Hand-over after the visit to the school supplier

They equip primary schools and want a modular two-wheeled robot that follows a line. Children from seven up build it from a few blocks, rebuild it with their own toy bricks, and teach it by moving it by hand; it then repeats the motion. Expected volume is 10,000 a year.

What it has to do:
- Follow a 10 mm black line on white, on flat tables and floors, at 0.35 m/s or more, and stop from that speed without tipping on its nose.
- Turn its sensing end by itself from the floor, through straight ahead, to straight up. There it tells colours and notices a hand. The same end should lift 50 g of add-ons at its tip.
- Start, stop and record from the robot itself.
- Run 90 minutes of lessons, then recharge in an hour from the schools' 9 V, 0.3 A adapters (barrel plug 2.35 x 0.7 mm).

Limits:
- 150 mm long, 110 wide and 80 high with the sensing end in any position, for the storage trays. At most 250 g.
- Joined and parted by a child's hands, without tools or loose leads. Someone will bridge any bare contact with a paper clip, and nothing may get hot.
- Takes toy bricks (4.8 mm studs at 8 mm pitch) and toy cross axles (4.8 mm across, arms 1.8 mm).
- Survives a hand leaning on its middle with 30 N, and a fall from a 0.7 m table.
- EN 62115 for electric toys; the battery may be reached only with a tool.

Cost: 45 euros ex works, tooling spread over three years.

Our side: we mould plastics and assemble by hand. The tooling budget allows slides in three moulds at most, and the benches have screwdrivers and soldering irons but no ultrasonic welding.

**Design reasoning**

**Blocks that fit the tray**

The robot needs a battery and keys, a drive, a moving joint and a sensor. I make them a controller cube, a drive cube, a hinge and a puck, in a row at a 40 mm pitch. A single chassis would be cheaper, but children couldn't rebuild it.

The tray and the motors fix the pitch. The puck's edge sweeps 35.5 mm about the hinge, so the length is 60 + 40 + 35.5 mm, or 136 mm with the body's slight lean. Cubes of 45 mm would need 67.5 + 45 + 39 = 151.5 mm, over the limit. Cubes of 35 mm are too small: the motor with its shaft and encoder ring reaches 17 mm either side of centre, and a 1.5 mm wall makes that 18.5 mm, against 17.5.

**A joint for small hands**

There are nine sockets and three plugs. Magnets would need no turning, but they would put bought parts in all twelve faces. With 45 euros to spend I use a moulded bayonet. The plug enters turned by 45 degrees, and four lugs catch the socket's lugs by 0.8 mm each. A ridge 0.25 mm high on each lug clicks into a notch, with the plate as its spring. I estimate 0.25 to 0.5 N m to twist it, which children must try.

Since the lugs repeat every quarter turn, the contacts must too. Four spring pins, 1.6 mm apart, bear on a gold spot and three rings. The rings are bare, so a switch limits the bus to 1.2 A. All three drives stalled take 2 x 0.36 + 0.34 A, and the electronics 0.07 A: 1.13 A in all.

**Two motors beside one axle line**

Motors in line with the wheels would need 2 x 24 = 48 mm, and the cube has 37 mm inside. They lie side by side instead, 9 mm either side of the axle, facing opposite ways. A 17-tooth pinion drives 19 teeth on each output sleeve. The 130 rpm gearmotor then gives 116 rpm, and on 70 mm tyres 0.43 m/s without load.

Setting off at 0.6 m/s² takes 0.22 kg x 0.6 = 0.13 N, and rolling drag of 5% adds 0.11 N. That is 0.24 N x 35 mm / 2 = 0.004 N m a wheel, against 0.02 rated. A worm drive would need fewer gears, but it locks, and children teach by pushing the robot. Spur gears turn backward, and a magnet ring on each motor's tail lets Hall sensors count the turns.

A leaning hand puts 15 N on each wheel. Each sleeve's two plain seats span 16.7 mm, end to end, in the moulded carrier and its lid, so this load misses the gearmotor. The cross axle bends most at the sleeve's mouth: 15 N x 17.2 mm = 258 N mm on a section modulus of 7 mm³, or 37 MPa, where acetal yields near 65. The axle is only pushed in, with an estimated grip of 15 N, so a hard knock can pull a wheel off.

**Swinging the puck past the floor**

A gearmotor 24 mm long doesn't fit along the axis of a hinge drum 20 mm wide. A micro servo 16.8 mm high does, and its potentiometer reads taught angles. Lifting 50 g at the puck's face, 30 mm out, takes 0.015 N m, and yoke and puck about 0.005 N m. Add-ons centred 20 mm further out would take 0.010 N m more. The servo is rated at 0.06 N m. Four hollow studs on the puck's face take the add-ons. They stand 1.7 mm out but sweep only 33.4 mm about the hinge, less than the puck's edge. A plate one stud wide, laid across the robot, leaves the line windows free. The lowered face is only 7.8 mm above the floor, so a plate 3.2 mm high fits under it, but a brick of 9.6 mm must come off before the puck is lowered.

A support under the hinge would stand in the puck's way, and one nearer the axle would steady the robot less, so the tail carries the rest of the weight on a smooth glide 48 mm behind the axle. A castor would add bought parts for a load of about 0.2 N. With the body level the hinge would be 35 mm high, less than the puck's 35.5 mm sweep. I make the glide low enough to tip the nose up by 4.0 degrees. This raises the hinge by 2.8 mm and leaves 2.3 mm under the puck. Larger tyres would do the same, but the glide is needed anyway.

Add-ons can tip the nose down, so a skid in the drive cube's floor socket catches it 18 mm in front of the axle, just behind the puck. It hangs 0.9 mm above the floor. I expect bearings and tyres to settle by 0.7 mm at the puck, which is 0.7 x 66 / 88 = 0.5 mm at the skid, so without add-ons it doesn't drag. A lean of 2.2 degrees would leave only 1.0 mm under the puck, and a skid with a gap of just 0.5 mm would already let the puck dip 0.5 x 40 / 18 = 1.1 mm. At 4.0 degrees the body still leans 1.3 degrees when the nose is on the skid. The hinge is then 35.9 mm high and the puck 0.4 mm off the floor.

**Reading a line without stray light**

The two line windows are 17.6 mm apart and 6.4 mm wide, so 11.2 mm lies between them and a 10 mm line passes with 0.6 mm a side, if the sensors look straight down. Walls in the cup stand on the sensor board round the sensors' lamps and detectors. A slot between the windows serves colour and distance.

**Supply and leads**

Two lithium-ion cells give 7.4 V, and 8.4 V when full, which a 9 V adapter can still charge. One cell would need a converter for the motors, and three would need one to charge from 9 V. The pack holds 250 mAh, so 90 minutes allow 167 mA on average.

All leads stay inside: short four-core ribbons run from the sockets and the drive cube's plug to their module's board. The pins of the other two plugs stand on the boards themselves. The hinge turns only 180 degrees, so its ribbon twists inside a hollow bush and needs no slip ring. I buy the gearmotors, servo, pack, speaker, jack, spring pins, connectors, magnets and screws.

**What the moulds ask for**

At 10,000 a year every housing and running part is injection moulded. Housings are ABS. Coupling faces are polycarbonate, as they flex at each click. Sleeves, hinge bearings, axles, glide and skid are acetal, and pinions nylon. Tyres are TPE, stripped warm off the core; the keypad is pressed silicone. Boards are FR4.

The cost aim makes me share moulds. One makes both halves of the drive cube, one both halves of the hinge base and one those of the yoke. One makes eight socket faces in two colours. Both wheels are the same assembly. The coupling lugs are formed by mould halves that meet through openings in the plates, so only rim and axle need slides. The deep walls of the housings lean by half a degree for the draw, the puck's by one.

**Closing it, and opening it again**

Boards are staked to the coupling faces of the cubes and the hinge first, by melting two pegs over with a soldering iron. In the controller the floor face, speaker, battery cradle and power board go in from above, then the side faces, main board and keypad. Four screws from below close it. In the drive cube the gearbox is screwed together outside and laid in one half shell. The hinge base closes round the servo, and the yoke round the base. The modules are then twisted together, brick adapter, glide and skid pressed on, and the wheels pushed in. To change the battery, the brick adapter is pulled off, four screws open the controller and four more free its boards.

**Check against the brief**

- Size: met, at 136 x 98.4 x 73 mm over the puck's whole swing, against 150 x 110 x 80.
- Mass: 223 g by estimate, against 250; to be weighed.
- Speed: met by calculation, 0.43 m/s unloaded and about 5% less when driving, against 0.35.
- Line, colour and hand sensing: to be tested.
- Stopping on a line: to be tested. I estimate the centre of mass 4 mm behind the axle and 35 mm up, so it tips at 9.81 x 4 / 35 = 1.1 m/s². Ramping over 0.7 s brakes at 0.6. With the puck straight ahead the 4 mm shrinks to about 2 and the limit to about 0.5, so there this ramp would miss the target and let the nose dip. Unless the puck points down, the controller must therefore ramp over 1.2 s, at 0.43 / 1.2 = 0.36 m/s², and the stop then grows from 0.15 to 0.26 m. Even that needs 35 x 0.36 / 9.81 = 1.3 of the estimated 2 mm, so the point of balance must be measured first. If the nose dips all the same, it lands on the skid after 0.9 mm, and tipping over the skid takes 9.81 x (18 + 2) / 35 = 5.6 m/s².
- Sensing end: 180 degrees, met on a flat floor, with 2.3 mm to spare when new. With bricks on the puck, the floor ends the swing earlier. Lifting 50 g: met by calculation, with the balance to be tested. Without the skid, about 223 x 4 / 40 = 22 g would tip the robot onto the lowered puck, and less when it points ahead. 50 g held straight ahead, centred 20 mm beyond the puck's face, puts the centre of mass (50 x 90 - 223 x 2) / 273 = 15 mm in front of the axle, and the skid is at 18 mm. Little weight is then left on the wheels, so the robot lifts standing still and drives with the add-ons raised. Even straight up, 50 g puts the centre of mass (50 x 40 - 223 x 4) / 273 = 4 mm in front of the axle, so the nose slides on the skid, with (18 - 4) / 18 = 78% of the weight on the wheels. Driving like this is to be tested.
- Keys on the robot: start and record met, with play, record, plus and minus. Stop has no key: a second press of play must do it in firmware.
- Teaching by hand: encoders and potentiometer can record it. Whether a child can turn the gears backward is to be tested; if not, their ratios must fall.
- Run time: to be tested. The mean current must be worked out first; above 167 mA the pack must grow. Charging takes 250 / 300 h = 50 minutes plus the taper, which usually outlasts the 10 minutes left, so I expect a full charge to miss the hour. A larger pack, partly filled, is to be worked out and tested.
- Adapter plug, brick and axle sizes: met, at 2.35 x 0.7 mm, studs of 4.8 at 8 mm, and 4.8 mm across with 1.8 mm arms. Their grip is to be tested.
- Tool-free joining without loose leads: met in layout; the effort is to be tested.
- Paper clip, 30 N hand, fall and EN 62115: to be tested. A poor contact just under the current limit can give off 8.4 x 1.2 = 10 W, so the bus needs a further cut-off, which isn't in the model yet. The battery is behind screws.
- Slides and welding: met, with slides in two moulds of the three allowed and no ultrasonic welding.
- Cost: not costed. Parts, labour and 27 moulds over 30,000 robots must be added up before release. Shared moulds, moulded couplings and the plain glide serve it.

The tightest gap to the floor is the 0.4 mm under the puck with the nose on the skid. A runner 0.4 x 18 / 40 = 0.2 mm short uses it up, so its tolerance and wear limit must be set. Next comes the 0.9 mm under the skid. I expect 0.4 mm there once bearings and tyres have settled.

design.py (build123d, millimetres) builds the pieces and their assembly, and ends with product, the parts list, where each made piece names the folder of its shop programs. Its other words: bodies: what moves as one, the first standing still; joins: how the copies of a body hold; joints: a tree, each at 0 in the pose drawn; couples: gears, screws, belts and cables; rolls: how it runs on the floor; cables: drawn only; order: each copy with the way it comes from, and how far; show: about six seconds of the product at work; along: threaded on before the wire is fixed; limbs: a latch, tab or flap that bends as part of its piece; yearly: how many are made in a year; spec: the ratings, loads, sizes and flows of such a product; drives: what moves each axis; tools: tool points with their payload; unit: two parts of one bought reducer or screw. Part 1 of 2:

FILE: design.py
"""Modular two-wheeled line follower: controller cube, drive cube, hinge and sensor puck, joined by twist couplings."""

import functools
import math

from build123d import *


# Modules
MODULE = 40
HALF = MODULE / 2
WALL = 1.5
INSIDE = HALF - WALL
DRAFT = 0.5
EDGE_R = 0.6
RIB = 1.1
BOARD_T = 0.8
LEAD_IN = 0.3

# Fits
SLIP, RUNNING = 0.05, 0.2  # a side, round a bought unit; on the diameter of a plain bearing
PRESS = 0.06  # on the diameter, of a keyed gear or hub
GLUE_GAP = 0.04  # on the diameter, of a glued seat
CRUSH, CRUSH_R = 0.06, 0.4  # how far a crush rib stands into its mate, and its radius; the faces beside it are clear, so the ribs alone grip
DOWEL_D, DOWEL_L = 1.4, 1.2

# Screws for plastics
SCREW_D, SHORT_SCREW, CARRIER_SCREW, LONG_SCREW = 1.7, 6, 12, 18
PILOT_D, PILOT_DEPTH, CLEAR_D, COUNTERBORE_D = 1.3, 6.5, 1.9, 3.4
HEAD_POST_R, PILOT_POST_R = 2.6, 1.9
CUBE_HEAD_SEAT, BASE_HEAD_SEAT = 12, 2.6  # above the split
SPIGOT_D, SPIGOT_H = 3.2, 1
TONGUE_R, TONGUE_H, TONGUE_ANGLE = 1.7, 1.2, 80
CORNER = 17

# Coupling faces; depths are from the module's face
OPENING_R, FACE_R, FACE_T, FACE_LAND, FACE_BACK_R = 17.7, 17.6, 1.7, 0.8, 15
EAR, EAR_BACK = 14.1, 2.9
EAR_STOP = EAR + 0.15
WING_FROM, WING_TIP, WING_FACE = 12, 10.5, HALF - EAR_BACK - 0.1
SEAT, STACK_PLAY = 16, 0.3  # top of the main board, and the gap to the ribs above it
EAR_HOLE_AT, EAR_HOLE_DEPTH = 11.9, 0.9
BORE_R, LUG_R, LUG_T, LUG_ANGLE = 8.2, 7.2, 1.5, 40
HUB_R, BOARD_DEPTH = 9.4, 3.4
BOARD_BACK = BOARD_DEPTH + BOARD_T
PLUG_R, PLUG_LUG_R, PLUG_H, PLUG_WALL = 7, 8, 2.8, 1.35
CROSS_AT, CROSS_L, CROSS_W, CROSS_DEPTH = 10, 4.4, 1.5, 1.8
DETENT_H, DETENT_TIP, DETENT_FLANK, SINK, SINK_R = 0.25, 1, 35, 0.5, 16.2
DETENT_ROOT = DETENT_TIP + 2 * DETENT_H / math.tan(math.radians(DETENT_FLANK))
STAKE_AT, STAKE_D, STAKE_HEAD_D, STAKE_HEAD_H = 10.6, 1.6, 2.6, 0.5
CONTACT_PITCH, CONTACTS = 1.6, 4
BARREL_D, BARREL_LEAD_IN = 1, 0.1  # of a spring pin
FACE_BOARD_R, FACE_BOARD_FLAT, WIRES_AT = 13, 9.7, 11.3
GUIDE_D, GUIDE_PRESS, GUIDE_FLANGE_D, GUIDE_FLANGE_T = 3.6, 0.08, 4.6, 1

# Controller, from its centre
KEYPAD_TOP, KEYPAD_T, KEYPAD_FLANGE_R, KEYPAD_FLANGE_T = 19.3, 0.9, 18.2, 0.6
KEY_RADII, KEY_AT, KEY_RISE, KEY_MOAT = (5.5, 3.8, 3.8, 3.8), 10, 0.3, 0.5
KEYS = [(0, 0), (-KEY_AT, 0), (KEY_AT, 0), (0, -KEY_AT)]
LAMP_AT, JACK_AT, JACK_NOSE_D = 9.5, 15, 3.5
JACK_W, JACK_DEEP, JACK_BELOW, JACK_ABOVE = 5, 4.2, 5, 1.5
JACK_LEGS, JACK_LEG_D, JACK_HOLE_D = [(side * 4.4, JACK_AT - 0.6) for side in (1, -1)], 0.7, 1
SWITCH_H, KEY_GAP, KEY_TRAVEL = 1.9, 0.25, 0.5
STACK_AT, STACK_BOARD, STACK_DOWEL_AT, SPACER_R, SPACER_L = 12.2, 30, 9.2, 2, 12
BUMPER_AT, BUMPER_R, BUMPER_SQUEEZE = (16.6, 9.6), 1.1, 0.4
MAIN_BOARD_R = 17.8
MAIN_Z = SEAT - BOARD_T
POWER_Z = MAIN_Z - SPACER_L - BOARD_T
RAIL_Z, RAIL_H = SEAT - JACK_BELOW - RIB, 2.4
PACK_L, PACK_W, PACK_T, PAD_T, CRADLE_FLOOR = 27, 20, 13, 1, -14
SPEAKER_LEAD_AT, SPEAKER_WAY_AT = 5.2, 7.7
SPEAKER_L, SPEAKER_W, SPEAKER_T, SPEAKER_AT = 12, 6, 2, -12.9
SOUND_HOLES, SOUND_HOLE_D = [(side * 3.5, SPEAKER_AT) for side in (1, -1)], 2.8
STACKER_AT, STACKER_PITCH, STACKER_PIN, STACKER_H, STACKER_POST, STACKER_SOCKET_H = (4.6, -5.3), 1.27, 0.4, 7.3, 3, 4.55
CRADLE_FRONT = PACK_W / 2 + 0.2 + RIB
PACK_TOP = CRADLE_FLOOR + PACK_T

# Brick adapter and glide: toy-brick grid, studs of 4.8 at a pitch of 8
STUD_D, STUD_PITCH, STUD_H = 4.8, 8, 1.7
TUBE_D, TUBE_FLATS = 6.7, STUD_PITCH * math.sqrt(2) - STUD_D  # the standard's 6.51 over the flats, which touch the four studs round a tube
ADAPTER, ADAPTER_H, ADAPTER_DECK = 39.8, 4.2, 1.3
NAIL_NOTCH_W, NAIL_NOTCH = 12, 1.2
GLIDE_R, GLIDE_H, GLIDE_AT, GLIDE_LIP_R, GLIDE_NECK = 11, 7.5, STUD_PITCH, 11.8, 1.2
GLIDE_STUD_PLAY = 0.3  # on the diameter, between a stud's body and the adapter's tube

# Nose skid, under the drive cube: its runner's distance ahead of the axle, thickness and width, its height and its plate's edge
SKID_AT, SKID_T, SKID_W, SKID_H, SKID_EDGE = 18, 2.6, 16, 15.4, 13.5

# Wheel drives, from the drive cube's centre
GEAR_MODULE, PINION_TEETH, SLEEVE_TEETH, BACKLASH, GEARBOX_RATIO, GEARBOX_RPM = 0.5, 17, 19, 0.15, 100, 130
MOTOR_AT = GEAR_MODULE * (PINION_TEETH + SLEEVE_TEETH) / 2
MOTOR_L, GEARBOX_L, MOTOR_W, MOTOR_H, MOTOR_SHAFT_D, MOTOR_FLAT = 24, 9, 10, 12, 3, 1  # N20 gearmotor
TERMINAL_AT, TERMINAL_L = 4.5, 1.5
GEAR_FROM, GEAR_TO = 13.4, 17
MAGNET_D, MAGNET_FROM, MAGNET_L = 6.4, 14.5, 2.5
ROTOR_D, ROTOR_END, INPUT_D = 1, 7.7, 2
SLEEVE_D, SLEEVE_FROM, SLEEVE_SHOULDER, SLEEVE_END, AXLE_FROM = 7.2, 10.5, 17.2, 20.2, 12
SLEEVE_PIN_D, SLEEVE_PIN_FROM, SLEEVE_PIN_SEAT, SPRUE_STUB = 3.4, 2.8, 4.9, 0.5
SLEEVE_PIN_TIP = SLEEVE_PIN_FROM + SPRUE_STUB  # the sprue's stub stays clear of the seat's floor, and the sleeve's shoulder takes the thrust
CARRIER_TOP, CARRIER_END, CARRIER_COLLAR_R, LEG, LEG_GAP = MOTOR_H / 2 + 1, INSIDE - 0.15, 4.7, 2.2, 0.1
HOOD_T, HOOD_GAP, PINION_HOOD_TO, MAGNET_HOOD_FROM = 0.95, 0.3, 12.5, 13.9
FLOOR_LEAD_AT = 6.6

# Hinge, from its axis
DRUM_R, NECK, CHEEK, FLOOR, TIP_R, HINGE_WALL = 10.25, 10, 10.2, 10.5, 0.5, 1.3
BASE_SCREW, YOKE_SCREW, YOKE_HEAD_SEAT = (7.5, 7.5), (12.4, 4.3), 13
HINGE_LAMP_AT, DIMPLE_D, DIMPLE_DEPTH, FLOOR_SLOT = 15.1, 3, 0.35, 5
SERVO_L, SERVO_NOSE, SERVO_T, SERVO_H = 20, 5, 8, 16.8
SPLINE_D, SPLINE_TEETH, SPLINE_L = 3.9, 15, 3
JOURNAL_D, JOURNAL_FROM, HUB_TO, CHEEK_ROOM = 13.4, 8.55, 11.6, 8.9
FLANGE_R = CHEEK_ROOM - 0.1
HINGE_BOARD = (34.4, 22.4)
YOKE_DOWEL, CLAMP_GAP, FORK_AT, FORK_TO = (12.9, 7.2), 0.5, 7.4, 17.6

# Puck, from its back
PUCK_R, PUCK_H, PUCK_BORE_R, PUCK_DRAFT, PUCK_RIBS, PUCK_GROOVE = 19.8, 10, 18.25, 1, 90, 0.35
SLOT, SLOT_FLOOR, SLOT_FLOOR_Z = (6, 16), (4.2, 11.5), 7
EYE_POCKET, EYE_ROOF = (1.5, -0.7, 5.6), BOARD_BACK + 1.45  # half its width and its two ends
EYES = [(2.8, 1.7), (0.1, 2.1), (-3.2, 3.6)]  # place along the slot and diameter: emitter, detector, white lamp
WINDOW, WINDOW_R, WINDOW_AT, PUCK_LAMP_AT = 6.4, 2, 8.8, 12.5
WINDOW_BAR, WINDOW_BAR_TO = 1, 7.5
PUCK_SCREWS, PUCK_HEAD_SEAT, PUCK_PILOT_TO = [(-10, 10), (10, -10)], 2.3, 8.9

# Wheels, from their mid-plane
TYRE_R, TYRE_HALF, WHEEL_AT = 35, 11.8, 37.4
CENTRE_RIB, CROWN_R, SHOULDER_R, SIDEWALL_R, TYRE_WALL = 1.3, 33.8, 27.6, 24, 2.6
TREAD_LUGS, TREAD_CORNER_R, TREAD_SWEEP, TREAD_TIP_W, TREAD_END_W, TREAD_FLANK = 18, 32.1, 4, 3, 4.2, 10
RIM_R, RIM_HALF, RIM_FLOOR, BEAD_STOP, BEAD_STOP_R = 21.2, 10, 0.9, 8, 22.4
BEAD_R = RIM_R - 0.45  # the tyre is stretched on by 2%
DISH = [(8.8, RIM_FLOOR), (9.2, 3.3), (10.7, 3.3), (11.1, 4.4), (12.1, 4.4), (12.5, 5.5), (13.5, 5.5), (13.9, 6.6), (18.4, RIM_HALF)]
RIM_GROOVE = [(BEAD_STOP_R, 7.1), (17.2, 6.8), (11.9, 2), (10.5, 1.8)]
RIM_HOLES, RIM_HOLE_D, RIM_HOLE_AT, RIM_HUB_D, RIM_GRIP = 5, 2.6, 6.5, 7.6, 8
RIM_HUB_L = WHEEL_AT + RIM_FLOOR - SLEEVE_END  # the hub stops on the sleeve
AXLE_D, AXLE_ARM = 4.8, 1.8  # toy-brick cross axle
AXLE_PLAY, AXLE_CRUSH = 0.05, 0.05  # across the hole, and of its ribs, at the narrow end: about 15 N in the sleeve and 30 N in the rim
COLLAR_D, COLLAR_L, KNOB_D, KNOB_L, KNOB_BORE = 6.6, 1.2, 5.4, 2.4, 3
AXLE_L = WHEEL_AT + RIM_FLOOR - AXLE_FROM
FAR_WHEEL_TURN = 5

# The glide is so low that the body rests 4 degrees nose up on it: the swinging puck clears the floor by 2.3, and by 0.4 with the nose down on its skid
GLIDE_BEHIND, GLIDE_BELOW = MODULE + GLIDE_AT, HALF + ADAPTER_H + GLIDE_H - GLIDE_R
PITCH = math.degrees(math.asin((TYRE_R - GLIDE_R) / math.hypot(GLIDE_BEHIND, GLIDE_BELOW)) - math.atan2(GLIDE_BELOW, GLIDE_BEHIND))

UP = (Align.CENTER, Align.CENTER, Align.MIN)
DOWN = (Align.CENTER, Align.CENTER, Align.MAX)


def four(x, y):
    return [(x, y), (-x, y), (-x, -y), (x, -y)]


def polar(r, angle):
    return r * math.cos(math.radians(angle)), r * math.sin(math.radians(angle))


def drafted(sketch, root, tip, mode=Mode.ADD, draft=DRAFT):
    """Extrudes a sketch from the height root to the height tip, narrowing toward the tip by the draft."""
    solids = [Solid.extrude(Pos(0, 0, root) * face, (0, 0, tip - root)) for face in sketch.faces()]
    if draft:
        neutral = Plane((0, 0, root), z_dir=(0, 0, tip - root))
        solids = [s.draft([f for f in s.faces() if abs(f.normal_at().Z) < 0.5], neutral, draft) for s in solids]
    add(solids, mode=mode)


def straight(sketch, root, tip, mode=Mode.ADD):
    drafted(sketch, root, tip, mode, draft=0)


def discs(places, r):
    with BuildSketch() as sketch:
        with Locations(*places):
            Circle(r)
    return sketch.sketch


def patch(x0, x1, y0, y1, r=0):
    with BuildSketch() as sketch:
        with Locations(((x0 + x1) / 2, (y0 + y1) / 2)):
            Rectangle(abs(x1 - x0), abs(y1 - y0))
        if r:
            fillet(sketch.vertices(), r)
    return sketch.sketch


def quartered(x0, x1, y0, y1, r=0):
    """A rectangle and its mirror images in both axes."""
    with BuildSketch() as sketch:
        for sx, sy in four(1, 1):
            add(patch(sx * x0, sx * x1, sy * y0, sy * y1, r))
    return sketch.sketch


def sectors(r0, r1, a0, a1, turns):
    with BuildSketch() as sketch:
        for turn in turns:
            a, b, c = a0 + turn, (a0 + a1) / 2 + turn, a1 + turn
            with BuildLine():
                ThreePointArc(polar(r1, a), polar(r1, b), polar(r1, c))
                Line(polar(r1, c), polar(r0, c))
                ThreePointArc(polar(r0, c), polar(r0, b), polar(r0, a))
                Line(polar(r0, a), polar(r1, a))
            make_face()
    return sketch.sketch


def turned(points, mode=Mode.ADD):
    """Revolves an outline of (radius, height) points about Z."""
    with BuildSketch(Plane.XZ) as section:
        Polygon(*points, align=None)
    revolve(section.sketch, Axis.Z, mode=mode)


def cored(places, d, mouth, end):
    """Holes that a tapered pin forms; d is their diameter at the narrow end."""
    lean = abs(mouth - end) * math.tan(math.radians(DRAFT))
    drafted(discs(places, d / 2 + lean), mouth, end, Mode.SUBTRACT)


def crush_ribs(places, root, tip):
    """Half-round ribs with a lead-in, which flatten as a fit is pushed home."""
    lead = tip - math.copysign(LEAD_IN, tip - root)
    straight(discs(places, CRUSH_R), root, lead)
    drafted(discs(places, CRUSH_R), lead, tip, draft=25)


def dowels(places, root, tip, d=DOWEL_D):
    """Moulded pins with a lead-in."""
    lead = tip - math.copysign(LEAD_IN, tip - root)
    drafted(discs(places, d / 2), root, lead)
    drafted(discs(places, d / 2 - abs(lead - root) * math.tan(math.radians(DRAFT))), lead, tip, draft=35)


def pilot_holes(places, mouth, end):
    drafted(discs(places, PILOT_D / 2 + 0.03), mouth, end, Mode.SUBTRACT)


def screw_holes(heads, pilots, face, seat, pilot_from=0):
    """Screw holes on one side of a split at z = 0: counterbored for the heads, blind where the tips bite."""
    if heads:
        cored(heads, COUNTERBORE_D, face, seat)
        cored(heads, CLEAR_D - 0.1, 0, seat)
    if pilots:
        pilot_holes(pilots, pilot_from, PILOT_DEPTH)


# ---------------------------------------------------------------- couplings
DIAGONALS = (45, 135, 225, 315)
STAKES = [(-STAKE_AT, 0), (STAKE_AT, 0)]
PINS = [(k * CONTACT_PITCH, 0) for k in range(CONTACTS)]


def crosses(grow=0):
    with BuildSketch() as sketch:
        with Locations(*four(CROSS_AT, CROSS_AT)):
            RectangleRounded(CROSS_L + grow, CROSS_W + grow, 0.3)
            RectangleRounded(CROSS_W + grow, CROSS_L + grow, 0.3)
    return sketch.sketch


def face_plate():
    """The round plate of a coupling face, with four ears that lie behind the housing's wall and floor a socket's crosses."""
    turned([(0, 0), (FACE_R, 0), (FACE_R, -FACE_LAND), (FACE_BACK_R, -FACE_T), (0, -FACE_T)])
    ear_from = CROSS_AT - CROSS_L / 2 - 0.4
    ears = quartered(ear_from, EAR, ear_from, EAR, 0.8)
    with BuildSketch() as roots:
        add(ears)
        Circle(FACE_R, mode=Mode.INTERSECT)
    straight(ears, -FACE_T, -EAR_BACK)
    straight(roots.sketch, -FACE_LAND, -FACE_T)


def board_hub():
    turned([(BORE_R, -FACE_T), (HUB_R + 0.1, -FACE_T), (HUB_R, -BOARD_DEPTH), (BORE_R + 0.1, -BOARD_DEPTH)])


def stakes(staked):
    """Two pegs that carry the board; their ends are melted down to heads."""
    straight(discs(STAKES, STAKE_D), -FACE_T, -BOARD_DEPTH)
    straight(discs(STAKES, STAKE_D / 2), -BOARD_DEPTH, -BOARD_BACK)
    if staked:
        straight(discs(STAKES, STAKE_HEAD_D / 2), -BOARD_BACK, -BOARD_BACK - STAKE_HEAD_H)
    else:
        straight(discs(STAKES, STAKE_D / 2), -BOARD_BACK, -BOARD_BACK - STAKE_HEAD_H * (STAKE_HEAD_D / STAKE_D) ** 2)


def lug_windows():
    """The room under the plug's lugs, open through the plate so that the mould needs no slide."""
    with BuildPart() as part:
        drafted(sectors(PLUG_R - 0.15, BORE_R - 0.03, -LUG_ANGLE / 2 - 1.5, LUG_ANGLE / 2 + 1.5, DIAGONALS), -FACE_T - SINK, LUG_T, draft=1)
    return part.part


def lug_outline(turns=DIAGONALS):
    return sectors(PLUG_R - 0.5, PLUG_LUG_R, -LUG_ANGLE / 2, LUG_ANGLE / 2, turns)


def across_lug(half):
    """A prism that runs out along +x through a lug; half is one side of its section, as (y, z) points."""
    with BuildPart() as part:
        with BuildSketch(Plane.YZ.offset(PLUG_R - 1)):
            Polygon(*half, *[(-y, z) for y, z in half[::-1]], align=None)
        extrude(amount=BORE_R - PLUG_R + 0.9, dir=(1, 0, 0))
    return part.part


def plug():
    """Bayonet plug with a hole for each spring pin. Each lug has a ramp at both ends and a ridge that drops into a notch
    under the socket's lug; the plate is sunk in the middle, so that it can spring as the ridges ride over."""
    turned([(0, 0), (SINK_R, 0), (HUB_R, -SINK), (0, -SINK)], Mode.SUBTRACT)
    turned([(0, -FACE_T), (FACE_BACK_R - 1, -FACE_T), (HUB_R + 2.4, -FACE_T - SINK), (0, -FACE_T - SINK)])
    turned([(0, -SINK), (PLUG_R, -SINK), (PLUG_R, PLUG_H - 0.5), (PLUG_R - LEAD_IN, PLUG_H), (0, PLUG_H)])
    add(lug_windows(), mode=Mode.SUBTRACT)
    with BuildPart() as lug:
        straight(lug_outline([0]), LUG_T - DETENT_H, PLUG_H)
        add(across_lug([(DETENT_TIP / 2, LUG_T - DETENT_H), (DETENT_ROOT / 2, LUG_T), (2, LUG_T), (3, LUG_T + DETENT_H), (3, PLUG_H)]), mode=Mode.INTERSECT)
    add([Rot(0, 0, turn) * lug.part for turn in DIAGONALS])
    turned([(PLUG_LUG_R - LEAD_IN, PLUG_H), (PLUG_LUG_R + 0.1, PLUG_H), (PLUG_LUG_R + 0.1, PLUG_H - LEAD_IN - 0.1)], Mode.SUBTRACT)
    drafted(discs([(0, 0)], PLUG_R - PLUG_WALL), -FACE_T - SINK, PLUG_H - PLUG_WALL, Mode.SUBTRACT, draft=1)
    # The holes hold the barrels by their upper ends, so that a knock on a plunger doesn't reach the solder
    straight(discs(PINS, BARREL_D / 2 + SLIP), PLUG_H, 0, Mode.SUBTRACT)
    drafted(discs(PINS, BARREL_D / 2 + SLIP + BARREL_LEAD_IN), PLUG_H - PLUG_WALL, PLUG_H - PLUG_WALL + LEAD_IN, Mode.SUBTRACT, draft=20)


def lug_notches():
    """Seats of the plug's ridges."""
    notch = across_lug([(DETENT_ROOT / 2, -LUG_T), (DETENT_TIP / 2, DETENT_H - LUG_T)])
    return [Rot(0, 0, turn) * notch for turn in DIAGONALS]


def make_socket_face(staked=True):
    with BuildPart() as part:
        face_plate()
        Cylinder(BORE_R, FACE_T, align=DOWN, mode=Mode.SUBTRACT)
        board_hub()
        straight(sectors(LUG_R, BORE_R + 0.5, -LUG_ANGLE / 2, LUG_ANGLE / 2, DIAGONALS), 0, -LUG_T)
        turned([(0, 0), (LUG_R + 0.4, 0), (LUG_R - 0.1, -0.5), (0, -0.5)], Mode.SUBTRACT)
        add(lug_notches(), mode=Mode.SUBTRACT)
        straight(crosses(), 0, -CROSS_DEPTH, Mode.SUBTRACT)
        straight(discs(four(EAR_HOLE_AT, EAR_HOLE_AT), DOWEL_D / 2), -EAR_BACK, EAR_HOLE_DEPTH - EAR_BACK, Mode.SUBTRACT)  # for the carrier lid's pins
        stakes(staked)
    return part.part


def make_floor_face(staked=True):
    """The controller's lower socket, with a seat for the speaker and its sound holes."""
    with BuildPart() as part:
        add(make_socket_face(staked))
        straight(patch(-SPEAKER_L / 2, SPEAKER_L / 2, SPEAKER_AT - SPEAKER_W / 2, SPEAKER_AT, 0.5), -FACE_LAND, -FACE_T)
        straight(discs(SOUND_HOLES, SOUND_HOLE_D / 2), 0, -FACE_T, Mode.SUBTRACT)
    return part.part


def make_plug_face(staked=True):
    with BuildPart() as part:
        face_plate()
        plug()
        board_hub()
        stakes(staked)
    return part.part


def face_board_outline():
    with BuildSketch() as sketch:
        Circle(FACE_BOARD_R)
        add(patch(-HALF, HALF, -HALF, -FACE_BOARD_FLAT), mode=Mode.SUBTRACT)
        add(discs(STAKES, STAKE_D / 2 + 0.05), mode=Mode.SUBTRACT)
    return sketch.sketch


def make_ring_board():
    with BuildPart() as part:
        extrude(face_board_outline(), BOARD_T)
    return part.part


def make_yoke_board():
    with BuildPart() as part:
        extrude(face_board_outline(), BOARD_T)
    return part.part


def make_pin_board():
    with BuildPart() as part:
        extrude(face_board_outline(), BOARD_T)
    return part.part


def make_spring_pin():
    """As fitted; free, its plunger stands 0.6 further out."""
    reach, r = 2 * BOARD_DEPTH, BARREL_D / 2
    with BuildPart() as part:
        turned([(0, 0), (0.65, 0), (0.65, 0.4), (r, 0.4), (r, reach - 0.8), (0.3, reach - 0.8), (0.3, reach - 0.15), (0.15, reach), (0, reach)])
    return part.part


def lens():
    """The end of a light guide that fills its hole in a wall."""
    with BuildPart() as part:
        with Locations((0, 0, -WALL)):
            Cylinder((GUIDE_D + GUIDE_PRESS) / 2, WALL + 0.1, align=UP)
        fillet(part.edges().sort_by(Axis.Z)[-1], LEAD_IN)
    return part.part


def make_light_guide():
    """Its flange is trapped between the wall and the board behind it."""
    with BuildPart() as part:
        add(lens())
        straight(discs([(0, 0)], GUIDE_FLANGE_D / 2), -WALL, -WALL - GUIDE_FLANGE_T)
    return part.part


def make_screw(length):
    with BuildPart() as part:
        turned([(0, -length), (0.15, -length), (SCREW_D / 2, 1.36 - length), (SCREW_D / 2, 0), (1.6, 0), (1.6, 0.82), (1.1, 1.41), (0, 1.41)])
        with BuildSketch() as recess:
            Rectangle(1.8, 0.45)
            Rectangle(0.45, 1.8)
        straight(recess.sketch, 1.41, 0.6, Mode.SUBTRACT)
    return part.part


# ---------------------------------------------------------------- cubes
@functools.cache
def cube_body():
    with BuildPart() as part:
        drafted(patch(-HALF, HALF, -HALF, HALF, EDGE_R), 0, HALF)
        fillet(part.edges().group_by(Axis.Z)[-1], EDGE_R / 2)
    return part.part


@functools.cache
def side_opening():
    """Seat of a coupling face in the +y wall: it follows the face's bevelled back past the corner posts."""
    with BuildPart() as part:
        drafted(patch(-FACE_BACK_R - 0.4, FACE_BACK_R + 0.4, HALF - FACE_T - 0.3, MODULE), 0, HALF)
        Cylinder(OPENING_R, 2 * MODULE, rotation=(90, 0, 0), mode=Mode.INTERSECT)
        with BuildSketch():
            Polygon((0, HALF - FACE_T - 0.1), (FACE_BACK_R, HALF - FACE_T - 0.1), (OPENING_R, HALF - FACE_LAND - 0.07), (OPENING_R, HALF + 1), (0, HALF + 1), align=None)
        revolve(axis=Axis.Y)
    return part.part


def post_sectors(places, r0, r1, angle):
    """A sector round each corner post, on the side toward the cube's middle."""
    with BuildSketch() as sketch:
        for x, y in places:
            add(Pos(x, y) * sectors(r0, r1, -angle / 2, angle / 2, [math.degrees(math.atan2(-y, -x))]))
    return sketch.sketch


def cube_shell(heads, pilots, all_round):
    """Half a cube, split at z = 0, with a round opening on top and half openings in two sides or all four."""
    add(cube_body())
    with BuildSketch() as room:
        Rectangle(2 * INSIDE, 2 * INSIDE)
        for x, y in heads:
            add(patch(x - math.copysign(HEAD_POST_R, x), x * 1.5, y - math.copysign(HEAD_POST_R, y), y * 1.5, HEAD_POST_R), mode=Mode.SUBTRACT)
        for x, y in pilots:
            add(discs([(x, y)], PILOT_POST_R) + patch(x, x * 1.5, y, y * 1.5), mode=Mode.SUBTRACT)
    drafted(room.sketch, 0, HALF - FACE_T, Mode.SUBTRACT)
    Cylinder(OPENING_R, HALF, align=UP, mode=Mode.SUBTRACT)
    with PolarLocations(0, 4 if all_round else 2):
        add(side_opening(), mode=Mode.SUBTRACT)
    # Slots and stops for the faces' ears
    for turn in (0, 90):
        ribs = [(quartered(WING_FROM, WING_FROM + RIB, EAR_STOP, WING_FACE), SEAT + STACK_PLAY)]
        if all_round or not turn:
            ribs += [(quartered(WING_FROM, CORNER - 1.2, WING_FACE - RIB - 0.1, WING_FACE), WING_TIP),
                     (quartered(WING_FROM, WING_FROM + RIB, WING_FACE - 0.5, INSIDE + 0.3), EAR_STOP)]
        for sketch, tip in ribs:
            drafted(Rot(0, 0, turn) * sketch, HALF - FACE_T, tip)
    # A tongue on each head post cups the rebated end of the other half's post
    if heads:
        drafted(post_sectors(heads, TONGUE_R, HEAD_POST_R, TONGUE_ANGLE), 0, -TONGUE_H, draft=5)
    if pilots:
        straight(post_sectors(pilots, TONGUE_R - SLIP, HEAD_POST_R, TONGUE_ANGLE + 12), 0, TONGUE_H + 0.1, Mode.SUBTRACT)
    screw_holes(heads, pilots, HALF, CUBE_HEAD_SEAT)


CORNERS = four(CORNER, CORNER)
DRIVE_HEADS, DRIVE_PILOTS = CORNERS[1::2], CORNERS[::2]
STACK = four(STACK_AT, STACK_AT)
STACK_DOWELS = four(STACK_DOWEL_AT, STACK_AT)[::2]


def make_controller_top():
    with BuildPart() as part:
        cube_shell([], CORNERS, True)
    return part.part


def make_controller_bottom():
    with BuildPart() as part:
        cube_shell(CORNERS, [], True)
    return part.part


def make_drive_shell():
    with BuildPart() as part:
        cube_shell(DRIVE_HEADS, DRIVE_PILOTS, False)
        Cylinder(CARRIER_COLLAR_R + SLIP / 2, MODULE, rotation=(0, 90, 0), mode=Mode.SUBTRACT)  # seats of the carrier's collars
    return part.part


# ---------------------------------------------------------------- controller
def make_keypad():
    r, flange, board = OPENING_R - 0.1, HALF - FACE_T - KEYPAD_TOP, SEAT - KEYPAD_TOP
    with BuildPart() as part:
        turned([(0, 0), (r, 0), (r, flange), (KEYPAD_FLANGE_R, flange), (KEYPAD_FLANGE_R, flange - KEYPAD_FLANGE_T),
                (r - 0.8, flange - KEYPAD_FLANGE_T), (r - 0.8, -KEYPAD_T), (0, -KEYPAD_T)])
        # Each key hangs in a thin web and has a plunger over its switch
        for place, radius in zip(KEYS, KEY_RADII):
            drafted(discs([place], radius), 0, 0.5 - KEYPAD_T, Mode.SUBTRACT, draft=15)
            drafted(discs([place], radius - KEY_MOAT), 0.5 - KEYPAD_T, KEY_RISE, draft=15)
        straight(discs(KEYS, 1.25), -KEYPAD_T, board + SWITCH_H + KEY_GAP)
        # Feet that stand on the main board
        straight(discs([polar(r - 1.2, 22.5 + 45 * k) for k in range(8)] + four(6.5, 6.5), 1), -KEYPAD_T, board)
        # Bumpers, squeezed between the housing's top and the main board, hold the stack down and take up its tolerance
        straight(discs(four(*BUMPER_AT), BUMPER_R + 0.4), flange, flange - KEYPAD_FLANGE_T)
        straight(discs(four(*BUMPER_AT), BUMPER_R), flange, board - BUMPER_SQUEEZE)
        straight(discs([(0, LAMP_AT)], GUIDE_FLANGE_D / 2 + 0.4), -KEYPAD_T, -WALL)
        straight(discs([(0, LAMP_AT)], GUIDE_D / 2 - CRUSH), 0, -WALL, Mode.SUBTRACT)
        straight(discs([(0, JACK_AT)], JACK_NOSE_D / 2 + 0.05), 0, board, Mode.SUBTRACT)
    return part.part


def make_cradle():
    """Tray for the cells, open above so that they can swell. Its posts carry the boards and stand on the floor socket's ears;
    two long pins pass through the power board and lead the spacer frame home before the stacker's pins meet."""
    under, end, wall = CRADLE_FLOOR - RIB, PACK_L / 2 + 0.2, RIB + 0.2
    with BuildPart() as part:
        with BuildSketch() as floor:
            RectangleRounded(2 * (end + wall), 2 * EAR + 0.2, PILOT_POST_R)
            add(patch(-4, 4, PACK_W / 2, HALF, 1), mode=Mode.SUBTRACT)
            add(patch(SPEAKER_LEAD_AT - 1.6, SPEAKER_LEAD_AT + 1.6, -HALF, -CRADLE_FRONT - 0.2, 1), mode=Mode.SUBTRACT)
        straight(floor.sketch, under, CRADLE_FLOOR)
        for side in (1, -1):
            drafted(patch(side * end, side * (end + wall), -STACK_AT, STACK_AT), CRADLE_FLOOR, PACK_TOP)
        drafted(patch(-STACK_AT, STACK_AT, -CRADLE_FRONT, -PACK_W / 2 - 0.1), CRADLE_FLOOR, PACK_TOP)
        drafted(discs(STACK, PILOT_POST_R), CRADLE_FLOOR, POWER_Z)
        drafted(discs(STACK_DOWELS, DOWEL_D + 0.1), CRADLE_FLOOR, POWER_Z)
        dowels(STACK_DOWELS, POWER_Z, POWER_Z + BOARD_T + STACKER_POST + 0.4)
        straight(discs(STACK, PILOT_POST_R), under, EAR_BACK - HALF)
        pilot_holes(STACK, POWER_Z, POWER_Z - PILOT_DEPTH)
        drafted(discs(STACK, 0.95), EAR_BACK - HALF, POWER_Z - 9, Mode.SUBTRACT)
    return part.part


def stack_holes():
    return discs(STACK, CLEAR_D / 2) + discs(STACK_DOWELS, DOWEL_D / 2 + SLIP)


def main_board_outline():
    with BuildSketch() as sketch:
        Circle(MAIN_BOARD_R)
        RectangleRounded(STACK_BOARD, STACK_BOARD, 1.5)
        RectangleRounded(2 * MAIN_BOARD_R + 0.2, 2 * (BUMPER_AT[1] + BUMPER_R + 0.6), 1)
        add(patch(-JACK_W / 2 - 0.1, JACK_W / 2 + 0.1, JACK_AT - JACK_DEEP / 2 - 0.4, HALF, 0.5), mode=Mode.SUBTRACT)
        add(stack_holes(), mode=Mode.SUBTRACT)
    return sketch.sketch


def make_main_board():
    with BuildPart() as part:
        extrude(main_board_outline(), BOARD_T)
        straight(discs(JACK_LEGS, JACK_HOLE_D / 2), 0, BOARD_T, Mode.SUBTRACT)
    return part.part


def power_board_outline():
    with BuildSketch() as sketch:
        RectangleRounded(STACK_BOARD, STACK_BOARD, 1.5)
        add(patch(-7.2, 5.6, PACK_W / 2 + 0.2, HALF, 1), mode=Mode.SUBTRACT)  # way for the pack's and two faces' leads
        add(patch(SPEAKER_WAY_AT - 1.4, SPEAKER_WAY_AT + 1.4, -HALF, 0.4 - CRADLE_FRONT, 1), mode=Mode.SUBTRACT)
        add(stack_holes(), mode=Mode.SUBTRACT)
    return sketch.sketch


def make_power_board():
    with BuildPart() as part:
        extrude(power_board_outline(), BOARD_T)
    return part.part


def make_spacer_frame():
    """Four spacers on one frame, pinned to both boards. A braced pocket holds the jack's body and takes the plug's push and leverage."""
    low, rail = POWER_Z + BOARD_T, RIB / 2
    wide, front, back = JACK_W / 2 + SLIP, JACK_AT - JACK_DEEP / 2 - SLIP, JACK_AT + JACK_DEEP / 2 + SLIP
    pocket = patch(-wide, wide, front, back, 0.3)
    with BuildPart() as part:
        for end in (low, MAIN_Z):
            drafted(discs(STACK, SPACER_R), RAIL_Z, end)
            drafted(discs(STACK_DOWELS, DOWEL_D + 0.3), RAIL_Z, end)
        with BuildSketch() as rails:
            Rectangle(2 * (STACK_AT + rail), 2 * (STACK_AT + rail))
            Rectangle(2 * (STACK_AT - rail), 2 * (STACK_AT - rail), mode=Mode.SUBTRACT)
        drafted(rails.sketch, RAIL_Z, RAIL_Z + RAIL_H)
        with BuildSketch() as brace:
            Polygon((0, STACK_AT - rail), (STACK_AT, STACK_AT - rail), (STACK_AT, front), (wide + RIB, back + 1), (0, back + 1), align=None)
            Polygon((wide + RIB, front), (STACK_DOWEL_AT - 1.8, front), (STACK_DOWEL_AT - 1.8, front + 1.6), (wide + RIB, back - 0.3), align=None, mode=Mode.SUBTRACT)
            mirror(about=Plane.YZ)
        drafted(brace.sketch, RAIL_Z, MAIN_Z)
        straight(pocket, MAIN_Z, SEAT - JACK_BELOW, Mode.SUBTRACT)
        drafted(patch(-wide - LEAD_IN, wide + LEAD_IN, front - LEAD_IN, back + LEAD_IN, 0.6), MAIN_Z, MAIN_Z - 0.6, Mode.SUBTRACT, draft=30)
        dowels(STACK_DOWELS, MAIN_Z, MAIN_Z + DOWEL_L)
        cored(STACK_DOWELS, DOWEL_D + 2 * SLIP, low, low + STACKER_POST + 0.7)
        for end in (low, MAIN_Z):
            cored(STACK, CLEAR_D, end, RAIL_Z)
    return part.part


def stacker_ways(pitch=STACKER_PITCH, wide=STACKER_PIN):
    with BuildSketch() as sketch:
        with GridLocations(pitch, STACKER_PITCH, 2, 5):
            Rectangle(wide, STACKER_PIN)
    return sketch.sketch


def stacker_body(low, high):
    straight(patch(-1.7, 1.7, -2.5 * STACKER_PITCH, 2.5 * STACKER_PITCH), low, high)


def stacker_tails():
    straight(stacker_ways(3.2, 2.4), 0, 0.3)


def make_stacker():
    with BuildPart() as part:
        stacker_tails()
        stacker_body(0.3, 2.8)
        straight(stacker_ways(), 2.8, STACKER_H + STACKER_POST)
        stacker_body(STACKER_H - 2.5, STACKER_H)
    return part.part


def make_stacker_socket():
    with BuildPart() as part:
        stacker_tails()
        stacker_body(0.3, STACKER_SOCKET_H)
        straight(stacker_ways(), STACKER_SOCKET_H, 0.8, Mode.SUBTRACT)
    return part.part


def make_cell_pack():
    """Two pouch cells and their protection board in one shrink sleeve."""
    with BuildPart() as part:
        Box(PACK_L, PACK_W, PACK_T, align=UP)
        fillet(part.edges().filter_by(Axis.X), 1.5)
    return part.part


def cell_pad_outline():
    return patch(2 - PACK_L / 2, PACK_L / 2 - 2, 2 - PACK_W / 2, PACK_W / 2 - 2, 2)


def make_cell_pad():
    with BuildPart() as part:
        extrude(cell_pad_outline(), PAD_T)
    return part.part


def make_speaker():
    """Its gasket lies on z = 0, round the diaphragm."""
    with BuildPart() as part:
        extrude(patch(-SPEAKER_L / 2, SPEAKER_L / 2, -SPEAKER_W / 2, SPEAKER_W / 2, 0.5), SPEAKER_T)
        straight(patch(1 - SPEAKER_L / 2, SPEAKER_L / 2 - 1, 1 - SPEAKER_W / 2, SPEAKER_W / 2 - 1, 1), 0, 0.4, Mode.SUBTRACT)
    return part.part


def make_jack():
    """Upright socket for a 2.35 x 0.7 barrel plug; its tabs lie on the board's top, z = 0, and their legs go through it."""
    mouth = KEYPAD_TOP - SEAT - 0.1
    with BuildPart() as part:
        straight(patch(-JACK_W / 2, JACK_W / 2, -JACK_DEEP / 2, JACK_DEEP / 2, 0.4), -JACK_BELOW, JACK_ABOVE)
        Cylinder(JACK_NOSE_D / 2, mouth, align=UP)
        legs = [(x, y - JACK_AT) for x, y in JACK_LEGS]
        straight(patch(legs[1][0] - 0.5, legs[0][0] + 0.5, legs[0][1] - 0.6, legs[0][1] + 0.6), 0, 0.25)
        straight(discs(legs, JACK_LEG_D / 2), 0, -BOARD_T - 1)
        turned([(0.35, 1 - JACK_BELOW), (1.25, 1 - JACK_BELOW), (1.25, mouth), (0, mouth), (0, mouth - 1.2), (0.35, mouth - 1.5)], Mode.SUBTRACT)
    return part.part


OPEN_TUBES = four(STUD_PITCH / 2, 1.5 * STUD_PITCH) + four(1.5 * STUD_PITCH, STUD_PITCH / 2)


def cross_pegs(root):
    """Pegs for the crosses of a socket face. Two ribs pinch each in its own hole: about 35 N for all four in ABS."""
    tip = root + CROSS_DEPTH - 0.2
    straight(crosses(-SLIP), root, tip - LEAD_IN)
    drafted(crosses(-SLIP), tip - LEAD_IN, tip, draft=25)
    ends = [CROSS_AT + side * (CROSS_L / 2 + CRUSH - CRUSH_R) for side in (1, -1)]
    crush_ribs([place for end in ends for place in four(end, CROSS_AT)[::2] + four(CROSS_AT, end)[1::2]], root, tip - LEAD_IN)


def make_brick_adapter():
    room, edge = ADAPTER_H - ADAPTER_DECK, ADAPTER / 2
    with BuildPart() as tube:
        turned([(STUD_D / 2, 0), (TUBE_FLATS / 2 - 0.1, 0), (TUBE_D / 2, LEAD_IN), (TUBE_D / 2, room), (STUD_D / 2, room)])
        Box(TUBE_FLATS, TUBE_FLATS, 2 * room, rotation=(0, 0, 45), mode=Mode.INTERSECT)
    with BuildPart() as notch:
        with BuildSketch(Plane.XZ):
            Polygon((edge - NAIL_NOTCH, ADAPTER_H), (edge, ADAPTER_H - NAIL_NOTCH), (edge, ADAPTER_H), align=None)
        extrude(amount=NAIL_NOTCH_W / 2, both=True)
    with BuildPart() as part:
        drafted(patch(-edge, edge, -edge, edge, EDGE_R), 0, ADAPTER_H)
        Box(4 * STUD_PITCH + STUD_D, 4 * STUD_PITCH + STUD_D, room, align=UP, mode=Mode.SUBTRACT)
        with GridLocations(STUD_PITCH, STUD_PITCH, 4, 4):  # clutch tubes
            add(tube.part)
        with PolarLocations(0, 4):  # a fingernail lifts it here
            add(notch.part, mode=Mode.SUBTRACT)
        # The tubes along the sides are open, so that the speaker sounds through them at any turn
        drafted(discs(OPEN_TUBES, STUD_D / 2 - 0.1), ADAPTER_H, room, Mode.SUBTRACT, draft=10)
        cross_pegs(ADAPTER_H)
    return part.part


def make_glide():
    """Dome that carries the tail, with a lip to pull it off by."""
    studs, centre, neck = four(STUD_PITCH / 2, STUD_PITCH / 2), GLIDE_H - GLIDE_R, GLIDE_R - 1.2
    with BuildPart() as part:
        drafted(discs(studs, STUD_D / 2 + 0.15), GLIDE_H, 0)
        with Locations((0, 0, centre)):
            Sphere(GLIDE_R - WALL / 2, mode=Mode.INTERSECT)
        with BuildSketch(Plane.XZ):
            with Locations((0, centre)):
                Circle(GLIDE_R)
                Circle(GLIDE_R - WALL, mode=Mode.SUBTRACT)
            add(patch(0, HALF, 0, HALF), mode=Mode.INTERSECT)
        revolve(axis=Axis.Z)
        turned([(neck, 0), (HALF, 0), (HALF, GLIDE_NECK), (neck + 0.05, GLIDE_NECK)], Mode.SUBTRACT)
        turned([(neck - 0.8, GLIDE_NECK), (GLIDE_LIP_R, GLIDE_NECK), (GLIDE_LIP_R - 0.02, GLIDE_NECK + 1), (neck - 0.8, GLIDE_NECK + 1.2)])
        # Each stud is a diamond pin: two ribs across its diagonal grip a toy-brick tube of 4.8, and it is free along the diagonal
        dowels(studs, 0, -STUD_H, STUD_D - GLIDE_STUD_PLAY)
        ribs = [Vector(stud) + polar(STUD_D / 2 + CRUSH - CRUSH_R, turn + side) for stud, turn in zip(studs, DIAGONALS) for side in (90, -90)]
        crush_ribs(ribs, 0, LEAD_IN - STUD_H)
        with BuildPart() as pins:
            drafted(discs(studs, STUD_D / 2 - 1.1), -STUD_H, GLIDE_H)
            with Locations((0, 0, centre)):
                Sphere(GLIDE_R - WALL, mode=Mode.INTERSECT)
        add(pins.part, mode=Mode.SUBTRACT)
    return part.part


def make_nose_skid():
    """Catches the nose when add-ons tip it, before the puck can touch the floor."""
    deck, front = SKID_H - WALL, -SKID_AT - SKID_T / 2
    with BuildPart() as runner:
        drafted(patch(-SKID_W / 2, SKID_W / 2, front, front + SKID_T, 1), deck, 0)
        fillet(runner.edges().group_by(Axis.Z)[0], 0.5)
    with BuildPart() as part:
        drafted(patch(-SKID_EDGE, SKID_EDGE, front - 0.2, SKID_EDGE, 1), SKID_H, deck)
        add(runner.part)
        cross_pegs(SKID_H)
    return part.part


# ---------------------------------------------------------------- drive cube, inside
LEGS = four(EAR_HOLE_AT, EAR_HOLE_AT)
CORING, CORING_D, CORING_TO = four(SLEEVE_PIN_FROM, 2), 1.7, 2.6
# Place and inside radius of the hoods over pinion, wheel gear and magnet, on the +x side
HOODS = [(-MOTOR_AT, GEAR_MODULE * (PINION_TEETH + 2) / 2 + HOOD_GAP), (0, GEAR_MODULE * (SLEEVE_TEETH + 2) / 2 + HOOD_GAP), (MOTOR_AT, MAGNET_D / 2 + HOOD_GAP)]


def gear_outline(teeth):
    """Involute spur teeth of 20 degrees; a tooth lies on +x."""
    pitch = GEAR_MODULE * teeth / 2
    base, tip, root = pitch * math.cos(math.radians(20)), pitch + GEAR_MODULE, pitch - 1.25 * GEAR_MODULE
    roll = lambda r: math.degrees(math.tan(math.acos(base / r)) - math.acos(base / r))
    half = lambda r: 90 / teeth - math.degrees(BACKLASH / 4 / pitch) + roll(pitch) - roll(max(r, base))
    with BuildSketch() as sketch:
        with BuildLine():
            for k in range(teeth):
                a, after = k * 360 / teeth, (k + 1) * 360 / teeth
                for side in (-1, 1):
                    Line(polar(root, a + side * half(root)), polar(base, a + side * half(base)))
                    ThreePointArc(*[polar(r, a + side * half(r)) for r in (base, pitch + 0.1, tip)])
                Line(polar(tip, a - half(tip)), polar(tip, a + half(tip)))
                Line(polar(root, a + half(root)), polar(root, after - half(root)))
        make_face()
    return sketch.sketch


def d_shaft(less=0):
    with BuildSketch() as sketch:
        Circle((MOTOR_SHAFT_D - less) / 2)
        add(patch(-2, 2, MOTOR_FLAT - less / 2, 2), mode=Mode.SUBTRACT)
    return sketch.sketch


def axle_cross(less=0):
    with BuildSketch() as sketch:
        Rectangle(2 * AXLE_D, AXLE_ARM - less)
        Rectangle(AXLE_ARM - less, 2 * AXLE_D)
        Circle((AXLE_D - less) / 2, mode=Mode.INTERSECT)
    return sketch.sketch


def cross_hole(mouth, end):
    """Takes a cross axle with play. Four ribs centre it over the whole length, and grip more the further it goes in."""
    lean = (mouth - end) * math.tan(math.radians(DRAFT))
    drafted(axle_cross(-AXLE_PLAY - 2 * lean), mouth, end, Mode.SUBTRACT)
    drafted(discs([polar(AXLE_D / 2 - AXLE_CRUSH + CRUSH_R, 90 * k) for k in range(4)], CRUSH_R), end, mouth)
    drafted(discs([(0, 0)], AXLE_D / 2 + LEAD_IN), mouth, mouth - 0.6, Mode.SUBTRACT, draft=45)


def barrel(y, r, x0, x1, reach=MODULE):
    """The upper half of a cylinder along x, with drafted ends; it stops at reach from the axle."""
    with BuildPart() as part:
        drafted(patch(x0, x1, -reach, reach), 0, r + 1)
        with Locations((0, y, 0)):
            Cylinder(r, 2 * MODULE, rotation=(0, 90, 0), mode=Mode.INTERSECT)
    return part.part


@functools.cache
def carrier_body():
    """The outside of a carrier half: a box round the motors, and at each end hoods that keep the leads off gears and magnet, and a collar that lies in the shell's wall."""
    end, side = MOTOR_L / 2 + SLIP + RIB, MOTOR_AT + MOTOR_W / 2 + SLIP + RIB
    with BuildPart() as part:
        drafted(patch(-end, end, -side, side), 0, CARRIER_TOP)
        with PolarLocations(0, 2):
            for (y, r), start, reach in zip(HOODS, (end - 0.5, end - 0.5, MAGNET_HOOD_FROM), (PINION_HOOD_TO, MODULE, MODULE)):
                add(barrel(y, r + HOOD_T, start, CARRIER_END, reach))
            add(barrel(0, CARRIER_COLLAR_R, SLEEVE_SHOULDER, HALF))
    return part.part


@functools.cache
def carrier_half():
    """Half the gearbox: it holds both motors and both bearings of each sleeve, so one moulding sets the gears' centres. Its legs back a socket face."""
    deck, play = MOTOR_H / 2 + SLIP, SLIP + MOTOR_H / 2 * math.tan(math.radians(DRAFT))
    end, near, far = MOTOR_L / 2 + play, MOTOR_AT - MOTOR_W / 2 - play, MOTOR_AT + MOTOR_W / 2 + play
    thrust = SLEEVE_FROM - RUNNING
    with BuildSketch() as room:
        add(patch(-end, end, near, far))
        add(patch(thrust, end, -MOTOR_AT, MOTOR_AT))
        add(patch(SLEEVE_PIN_SEAT, thrust - RIB, RIB - near, near - RIB))
        add(patch(thrust, MAGNET_HOOD_FROM - 0.5, MOTOR_AT - 2.4, far))  # the motor's terminals and leads
    with BuildPart() as part:
        add(carrier_body())
        for turn in (0, 180):
            drafted(Rot(0, 0, turn) * room.sketch, 0, deck, Mode.SUBTRACT)
        with PolarLocations(0, 2):
            for y, r in HOODS:
                add(barrel(y, r, GEAR_FROM - 0.25, SLEEVE_SHOULDER + RUNNING), mode=Mode.SUBTRACT)
            for y, r, x0, x1 in ((0, (SLEEVE_PIN_D + RUNNING) / 2, SLEEVE_PIN_FROM - RUNNING, SLEEVE_PIN_SEAT + 1), (0, SLEEVE_PIN_D / 2 + 0.4, SLEEVE_PIN_SEAT + 1, SLEEVE_FROM),
                                 (0, SLEEVE_D / 2 + 0.25, SLEEVE_FROM, GEAR_TO), (0, (SLEEVE_D + RUNNING) / 2, GEAR_TO, MODULE), (-MOTOR_AT, 2 + SLIP, SLEEVE_FROM, GEAR_TO)):
                add(barrel(y, r, x0, x1), mode=Mode.SUBTRACT)
        drafted(patch(FLOOR_LEAD_AT - 2, FLOOR_LEAD_AT + 2, far - 0.3, HALF), 0, CARRIER_TOP, Mode.SUBTRACT)  # the floor face's lead is laid in here
        drafted(discs(CORING, CORING_D / 2), CARRIER_TOP, CORING_TO, Mode.SUBTRACT)
        drafted(quartered(*2 * (EAR_HOLE_AT - LEG / 2, EAR_HOLE_AT + LEG / 2), 0.4), CARRIER_TOP, HALF - EAR_BACK - LEG_GAP)
    return part.part

def make_carrier():
    with BuildPart() as part:
        add(carrier_half().mirror(Plane.YZ))
        dowels([(0, 0)], 0, -SPIGOT_H, SPIGOT_D)
        pilot_holes([(0, 0)], -SPIGOT_H, CARRIER_TOP)
    return part.part


def make_carrier_lid():
    """Pins on two legs hold the top face in place while the shell closes."""
    top = HALF - EAR_BACK - LEG_GAP
    with BuildPart() as part:
        add(carrier_half())
        dowels(LEGS[::2], top, top + EAR_HOLE_DEPTH, DOWEL_D - RUNNING)
        straight(discs([(0, 0)], SPIGOT_D / 2 + SLIP), 0, SPIGOT_H + 0.1, Mode.SUBTRACT)
        cored([(0, 0)], CLEAR_D - 0.1, 0, CARRIER_TOP)
    return part.part


def drive_board_outline():
    inside_legs = EAR_HOLE_AT - LEG / 2 - 0.15
    with BuildSketch() as sketch:
        Rectangle(2 * INSIDE - 1.4, 2 * inside_legs)
        Rectangle(2 * inside_legs, 2 * EAR)
        fillet(sketch.vertices(), 0.5)
        Circle(CLEAR_D / 2, mode=Mode.SUBTRACT)
    return sketch.sketch


def make_drive_board():
    with BuildPart() as part:
        extrude(drive_board_outline(), BOARD_T)
    return part.part


# The gearmotor's parts and the pinion lie along z, measured from the middle of its case
def make_motor_can():
    back, front = -MOTOR_L / 2, MOTOR_L / 2 - GEARBOX_L
    with BuildPart() as part:
        with BuildSketch() as can:
            Circle(MOTOR_H / 2)
            Rectangle(MOTOR_W, MOTOR_H + 1, mode=Mode.INTERSECT)
        straight(can.sketch, back, front)
        straight(discs([(0, 0)], 2), back, back - 0.8)
        for side in (1, -1):
            straight(patch(-0.75, 0.75, side * TERMINAL_AT - 0.15, side * TERMINAL_AT + 0.15), back, back - TERMINAL_L)
        Cylinder(ROTOR_D / 2 + 0.03, MODULE, mode=Mode.SUBTRACT)
    return part.part


def make_motor_gearbox():
    back, front = MOTOR_L / 2 - GEARBOX_L, MOTOR_L / 2
    with BuildPart() as part:
        for z in (back, back + 3.8, front - 0.9):
            straight(patch(-MOTOR_W / 2, MOTOR_W / 2, -MOTOR_H / 2, MOTOR_H / 2, 0.6), z, z + 0.9)
        straight(discs([(3.4, 4.4), (-3.4, -4.4)], 1.2), back, front)
        for place, z in (((-2.2, 2.9), back + 1.3), ((2.2, -2.9), back + 2.4), ((-2.2, 2.9), back + 5.2), ((2.2, -2.9), back + 6.6)):
            straight(discs([place], 2.6), z, z + 0.9)
            straight(discs([place], 0.9), back, front)
        straight(discs([(0, 0)], 2), front, front + 0.7)
        Cylinder(INPUT_D / 2 + 0.03, MODULE, mode=Mode.SUBTRACT)
        straight(discs([(0, 0)], MOTOR_SHAFT_D / 2 + 0.03), back + 4.7, HALF, Mode.SUBTRACT)
    return part.part


def make_motor_shaft():
    with BuildPart() as part:
        straight(discs([(0, 0)], MOTOR_SHAFT_D / 2), MOTOR_L / 2 - GEARBOX_L + 4.8, GEAR_FROM)
        straight(d_shaft(), GEAR_FROM, GEAR_TO)
        chamfer(part.edges().group_by(Axis.Z)[-1], LEAD_IN)
    return part.part


def make_motor_rotor():
    with BuildPart() as part:
        straight(discs([(0, 0)], ROTOR_D / 2), -MAGNET_FROM - MAGNET_L, ROTOR_END)
        straight(discs([(0, 0)], INPUT_D / 2), MOTOR_L / 2 - GEARBOX_L + 1, ROTOR_END)
    return part.part


def make_encoder_magnet():
    """Too brittle to press: it is glued on, flush with the shaft's end."""
    with BuildPart() as part:
        Cylinder(MAGNET_D / 2, MAGNET_L, align=DOWN)
        Cylinder((ROTOR_D + GLUE_GAP) / 2, MAGNET_L, align=DOWN, mode=Mode.SUBTRACT)
    return part.part


def make_pinion():
    with BuildPart() as part:
        straight(gear_outline(PINION_TEETH), GEAR_FROM, GEAR_TO)
        straight(d_shaft(PRESS), GEAR_FROM, GEAR_TO, Mode.SUBTRACT)
    return part.part


def make_sleeve():
    r, pin = SLEEVE_D / 2, SLEEVE_PIN_D / 2
    with BuildPart() as part:
        turned([(0, SLEEVE_PIN_TIP), (pin - LEAD_IN, SLEEVE_PIN_TIP), (pin, SLEEVE_PIN_TIP + LEAD_IN), (pin, SLEEVE_PIN_SEAT + 0.4), (pin + 0.15, SLEEVE_FROM), (r, SLEEVE_FROM),
                (r, GEAR_TO), (r + 0.5, GEAR_TO), (r + 0.5, SLEEVE_SHOULDER), (r, SLEEVE_SHOULDER), (r, SLEEVE_END), (0, SLEEVE_END)])
        straight(gear_outline(SLEEVE_TEETH), GEAR_FROM, GEAR_TO)
        cross_hole(SLEEVE_END, AXLE_FROM - 0.2)
        cored([(0, 0)], SLEEVE_PIN_D - 2, AXLE_FROM, SLEEVE_PIN_SEAT)
    return part.part


# ---------------------------------------------------------------- hinge: z is its axis, the coupling face looks along +x
def wedge(front, face, slack):
    """Outline between two planes, whose flanks lie slack inside the module's diagonals."""
    with BuildSketch() as sketch:
        Polygon((front, slack - front), (face, slack - face), (face, face - slack), (front, front - slack), align=None)
    return sketch.sketch


def knuckle(r, to):
    with BuildSketch() as sketch:
        Circle(r)
        add(patch(0, to, -r, r))
    return sketch.sketch


def hinge_foot():
    with BuildSketch() as sketch:
        add(wedge(FLOOR, HALF, FLOOR - DRUM_R))
        fillet(sketch.vertices().group_by(Axis.X)[-1], TIP_R)
    return sketch.sketch


def blended(sketch, top):
    """A drafted block with a small round on its outer edges."""
    with BuildPart() as part:
        drafted(sketch, 0, top)
        fillet(part.edges().group_by(Axis.Z)[-1], EDGE_R / 2)
    return part.part


@functools.cache
def base_body():
    with BuildPart() as part:
        add(blended(hinge_foot(), HALF))
        add(blended(knuckle(DRUM_R, FLOOR + 1), NECK))
    return part.part


@functools.cache
def yoke_body():
    with BuildPart() as part:
        with BuildSketch() as outline:
            add(hinge_foot())
            add(knuckle(DRUM_R, FLOOR + 1))
        add(blended(outline.sketch, HALF))
    return part.part


def face_seat():
    """The room in a hinge half's foot, with the opening and the ear slots for its coupling face."""
    drafted(wedge(FLOOR + HINGE_WALL, INSIDE, 2.1), 0, INSIDE, Mode.SUBTRACT)
    with BuildPart() as opening:
        drafted(wedge(HALF - FACE_T - 0.15, HALF + 2, 1.6), 0, HALF)
        Cylinder(OPENING_R, 2 * MODULE, rotation=(0, 90, 0), mode=Mode.INTERSECT)
    add(opening.part, mode=Mode.SUBTRACT)
    for side in (1, -1):
        drafted(patch(WING_FACE - RIB - 0.1, WING_FACE, side * (WING_FROM - 0.6), side * 15.1), INSIDE, WING_TIP + 1)
        drafted(patch(WING_FACE - 0.5, INSIDE + 0.3, side * WING_FROM, side * (WING_FROM + RIB)), INSIDE, EAR_STOP)
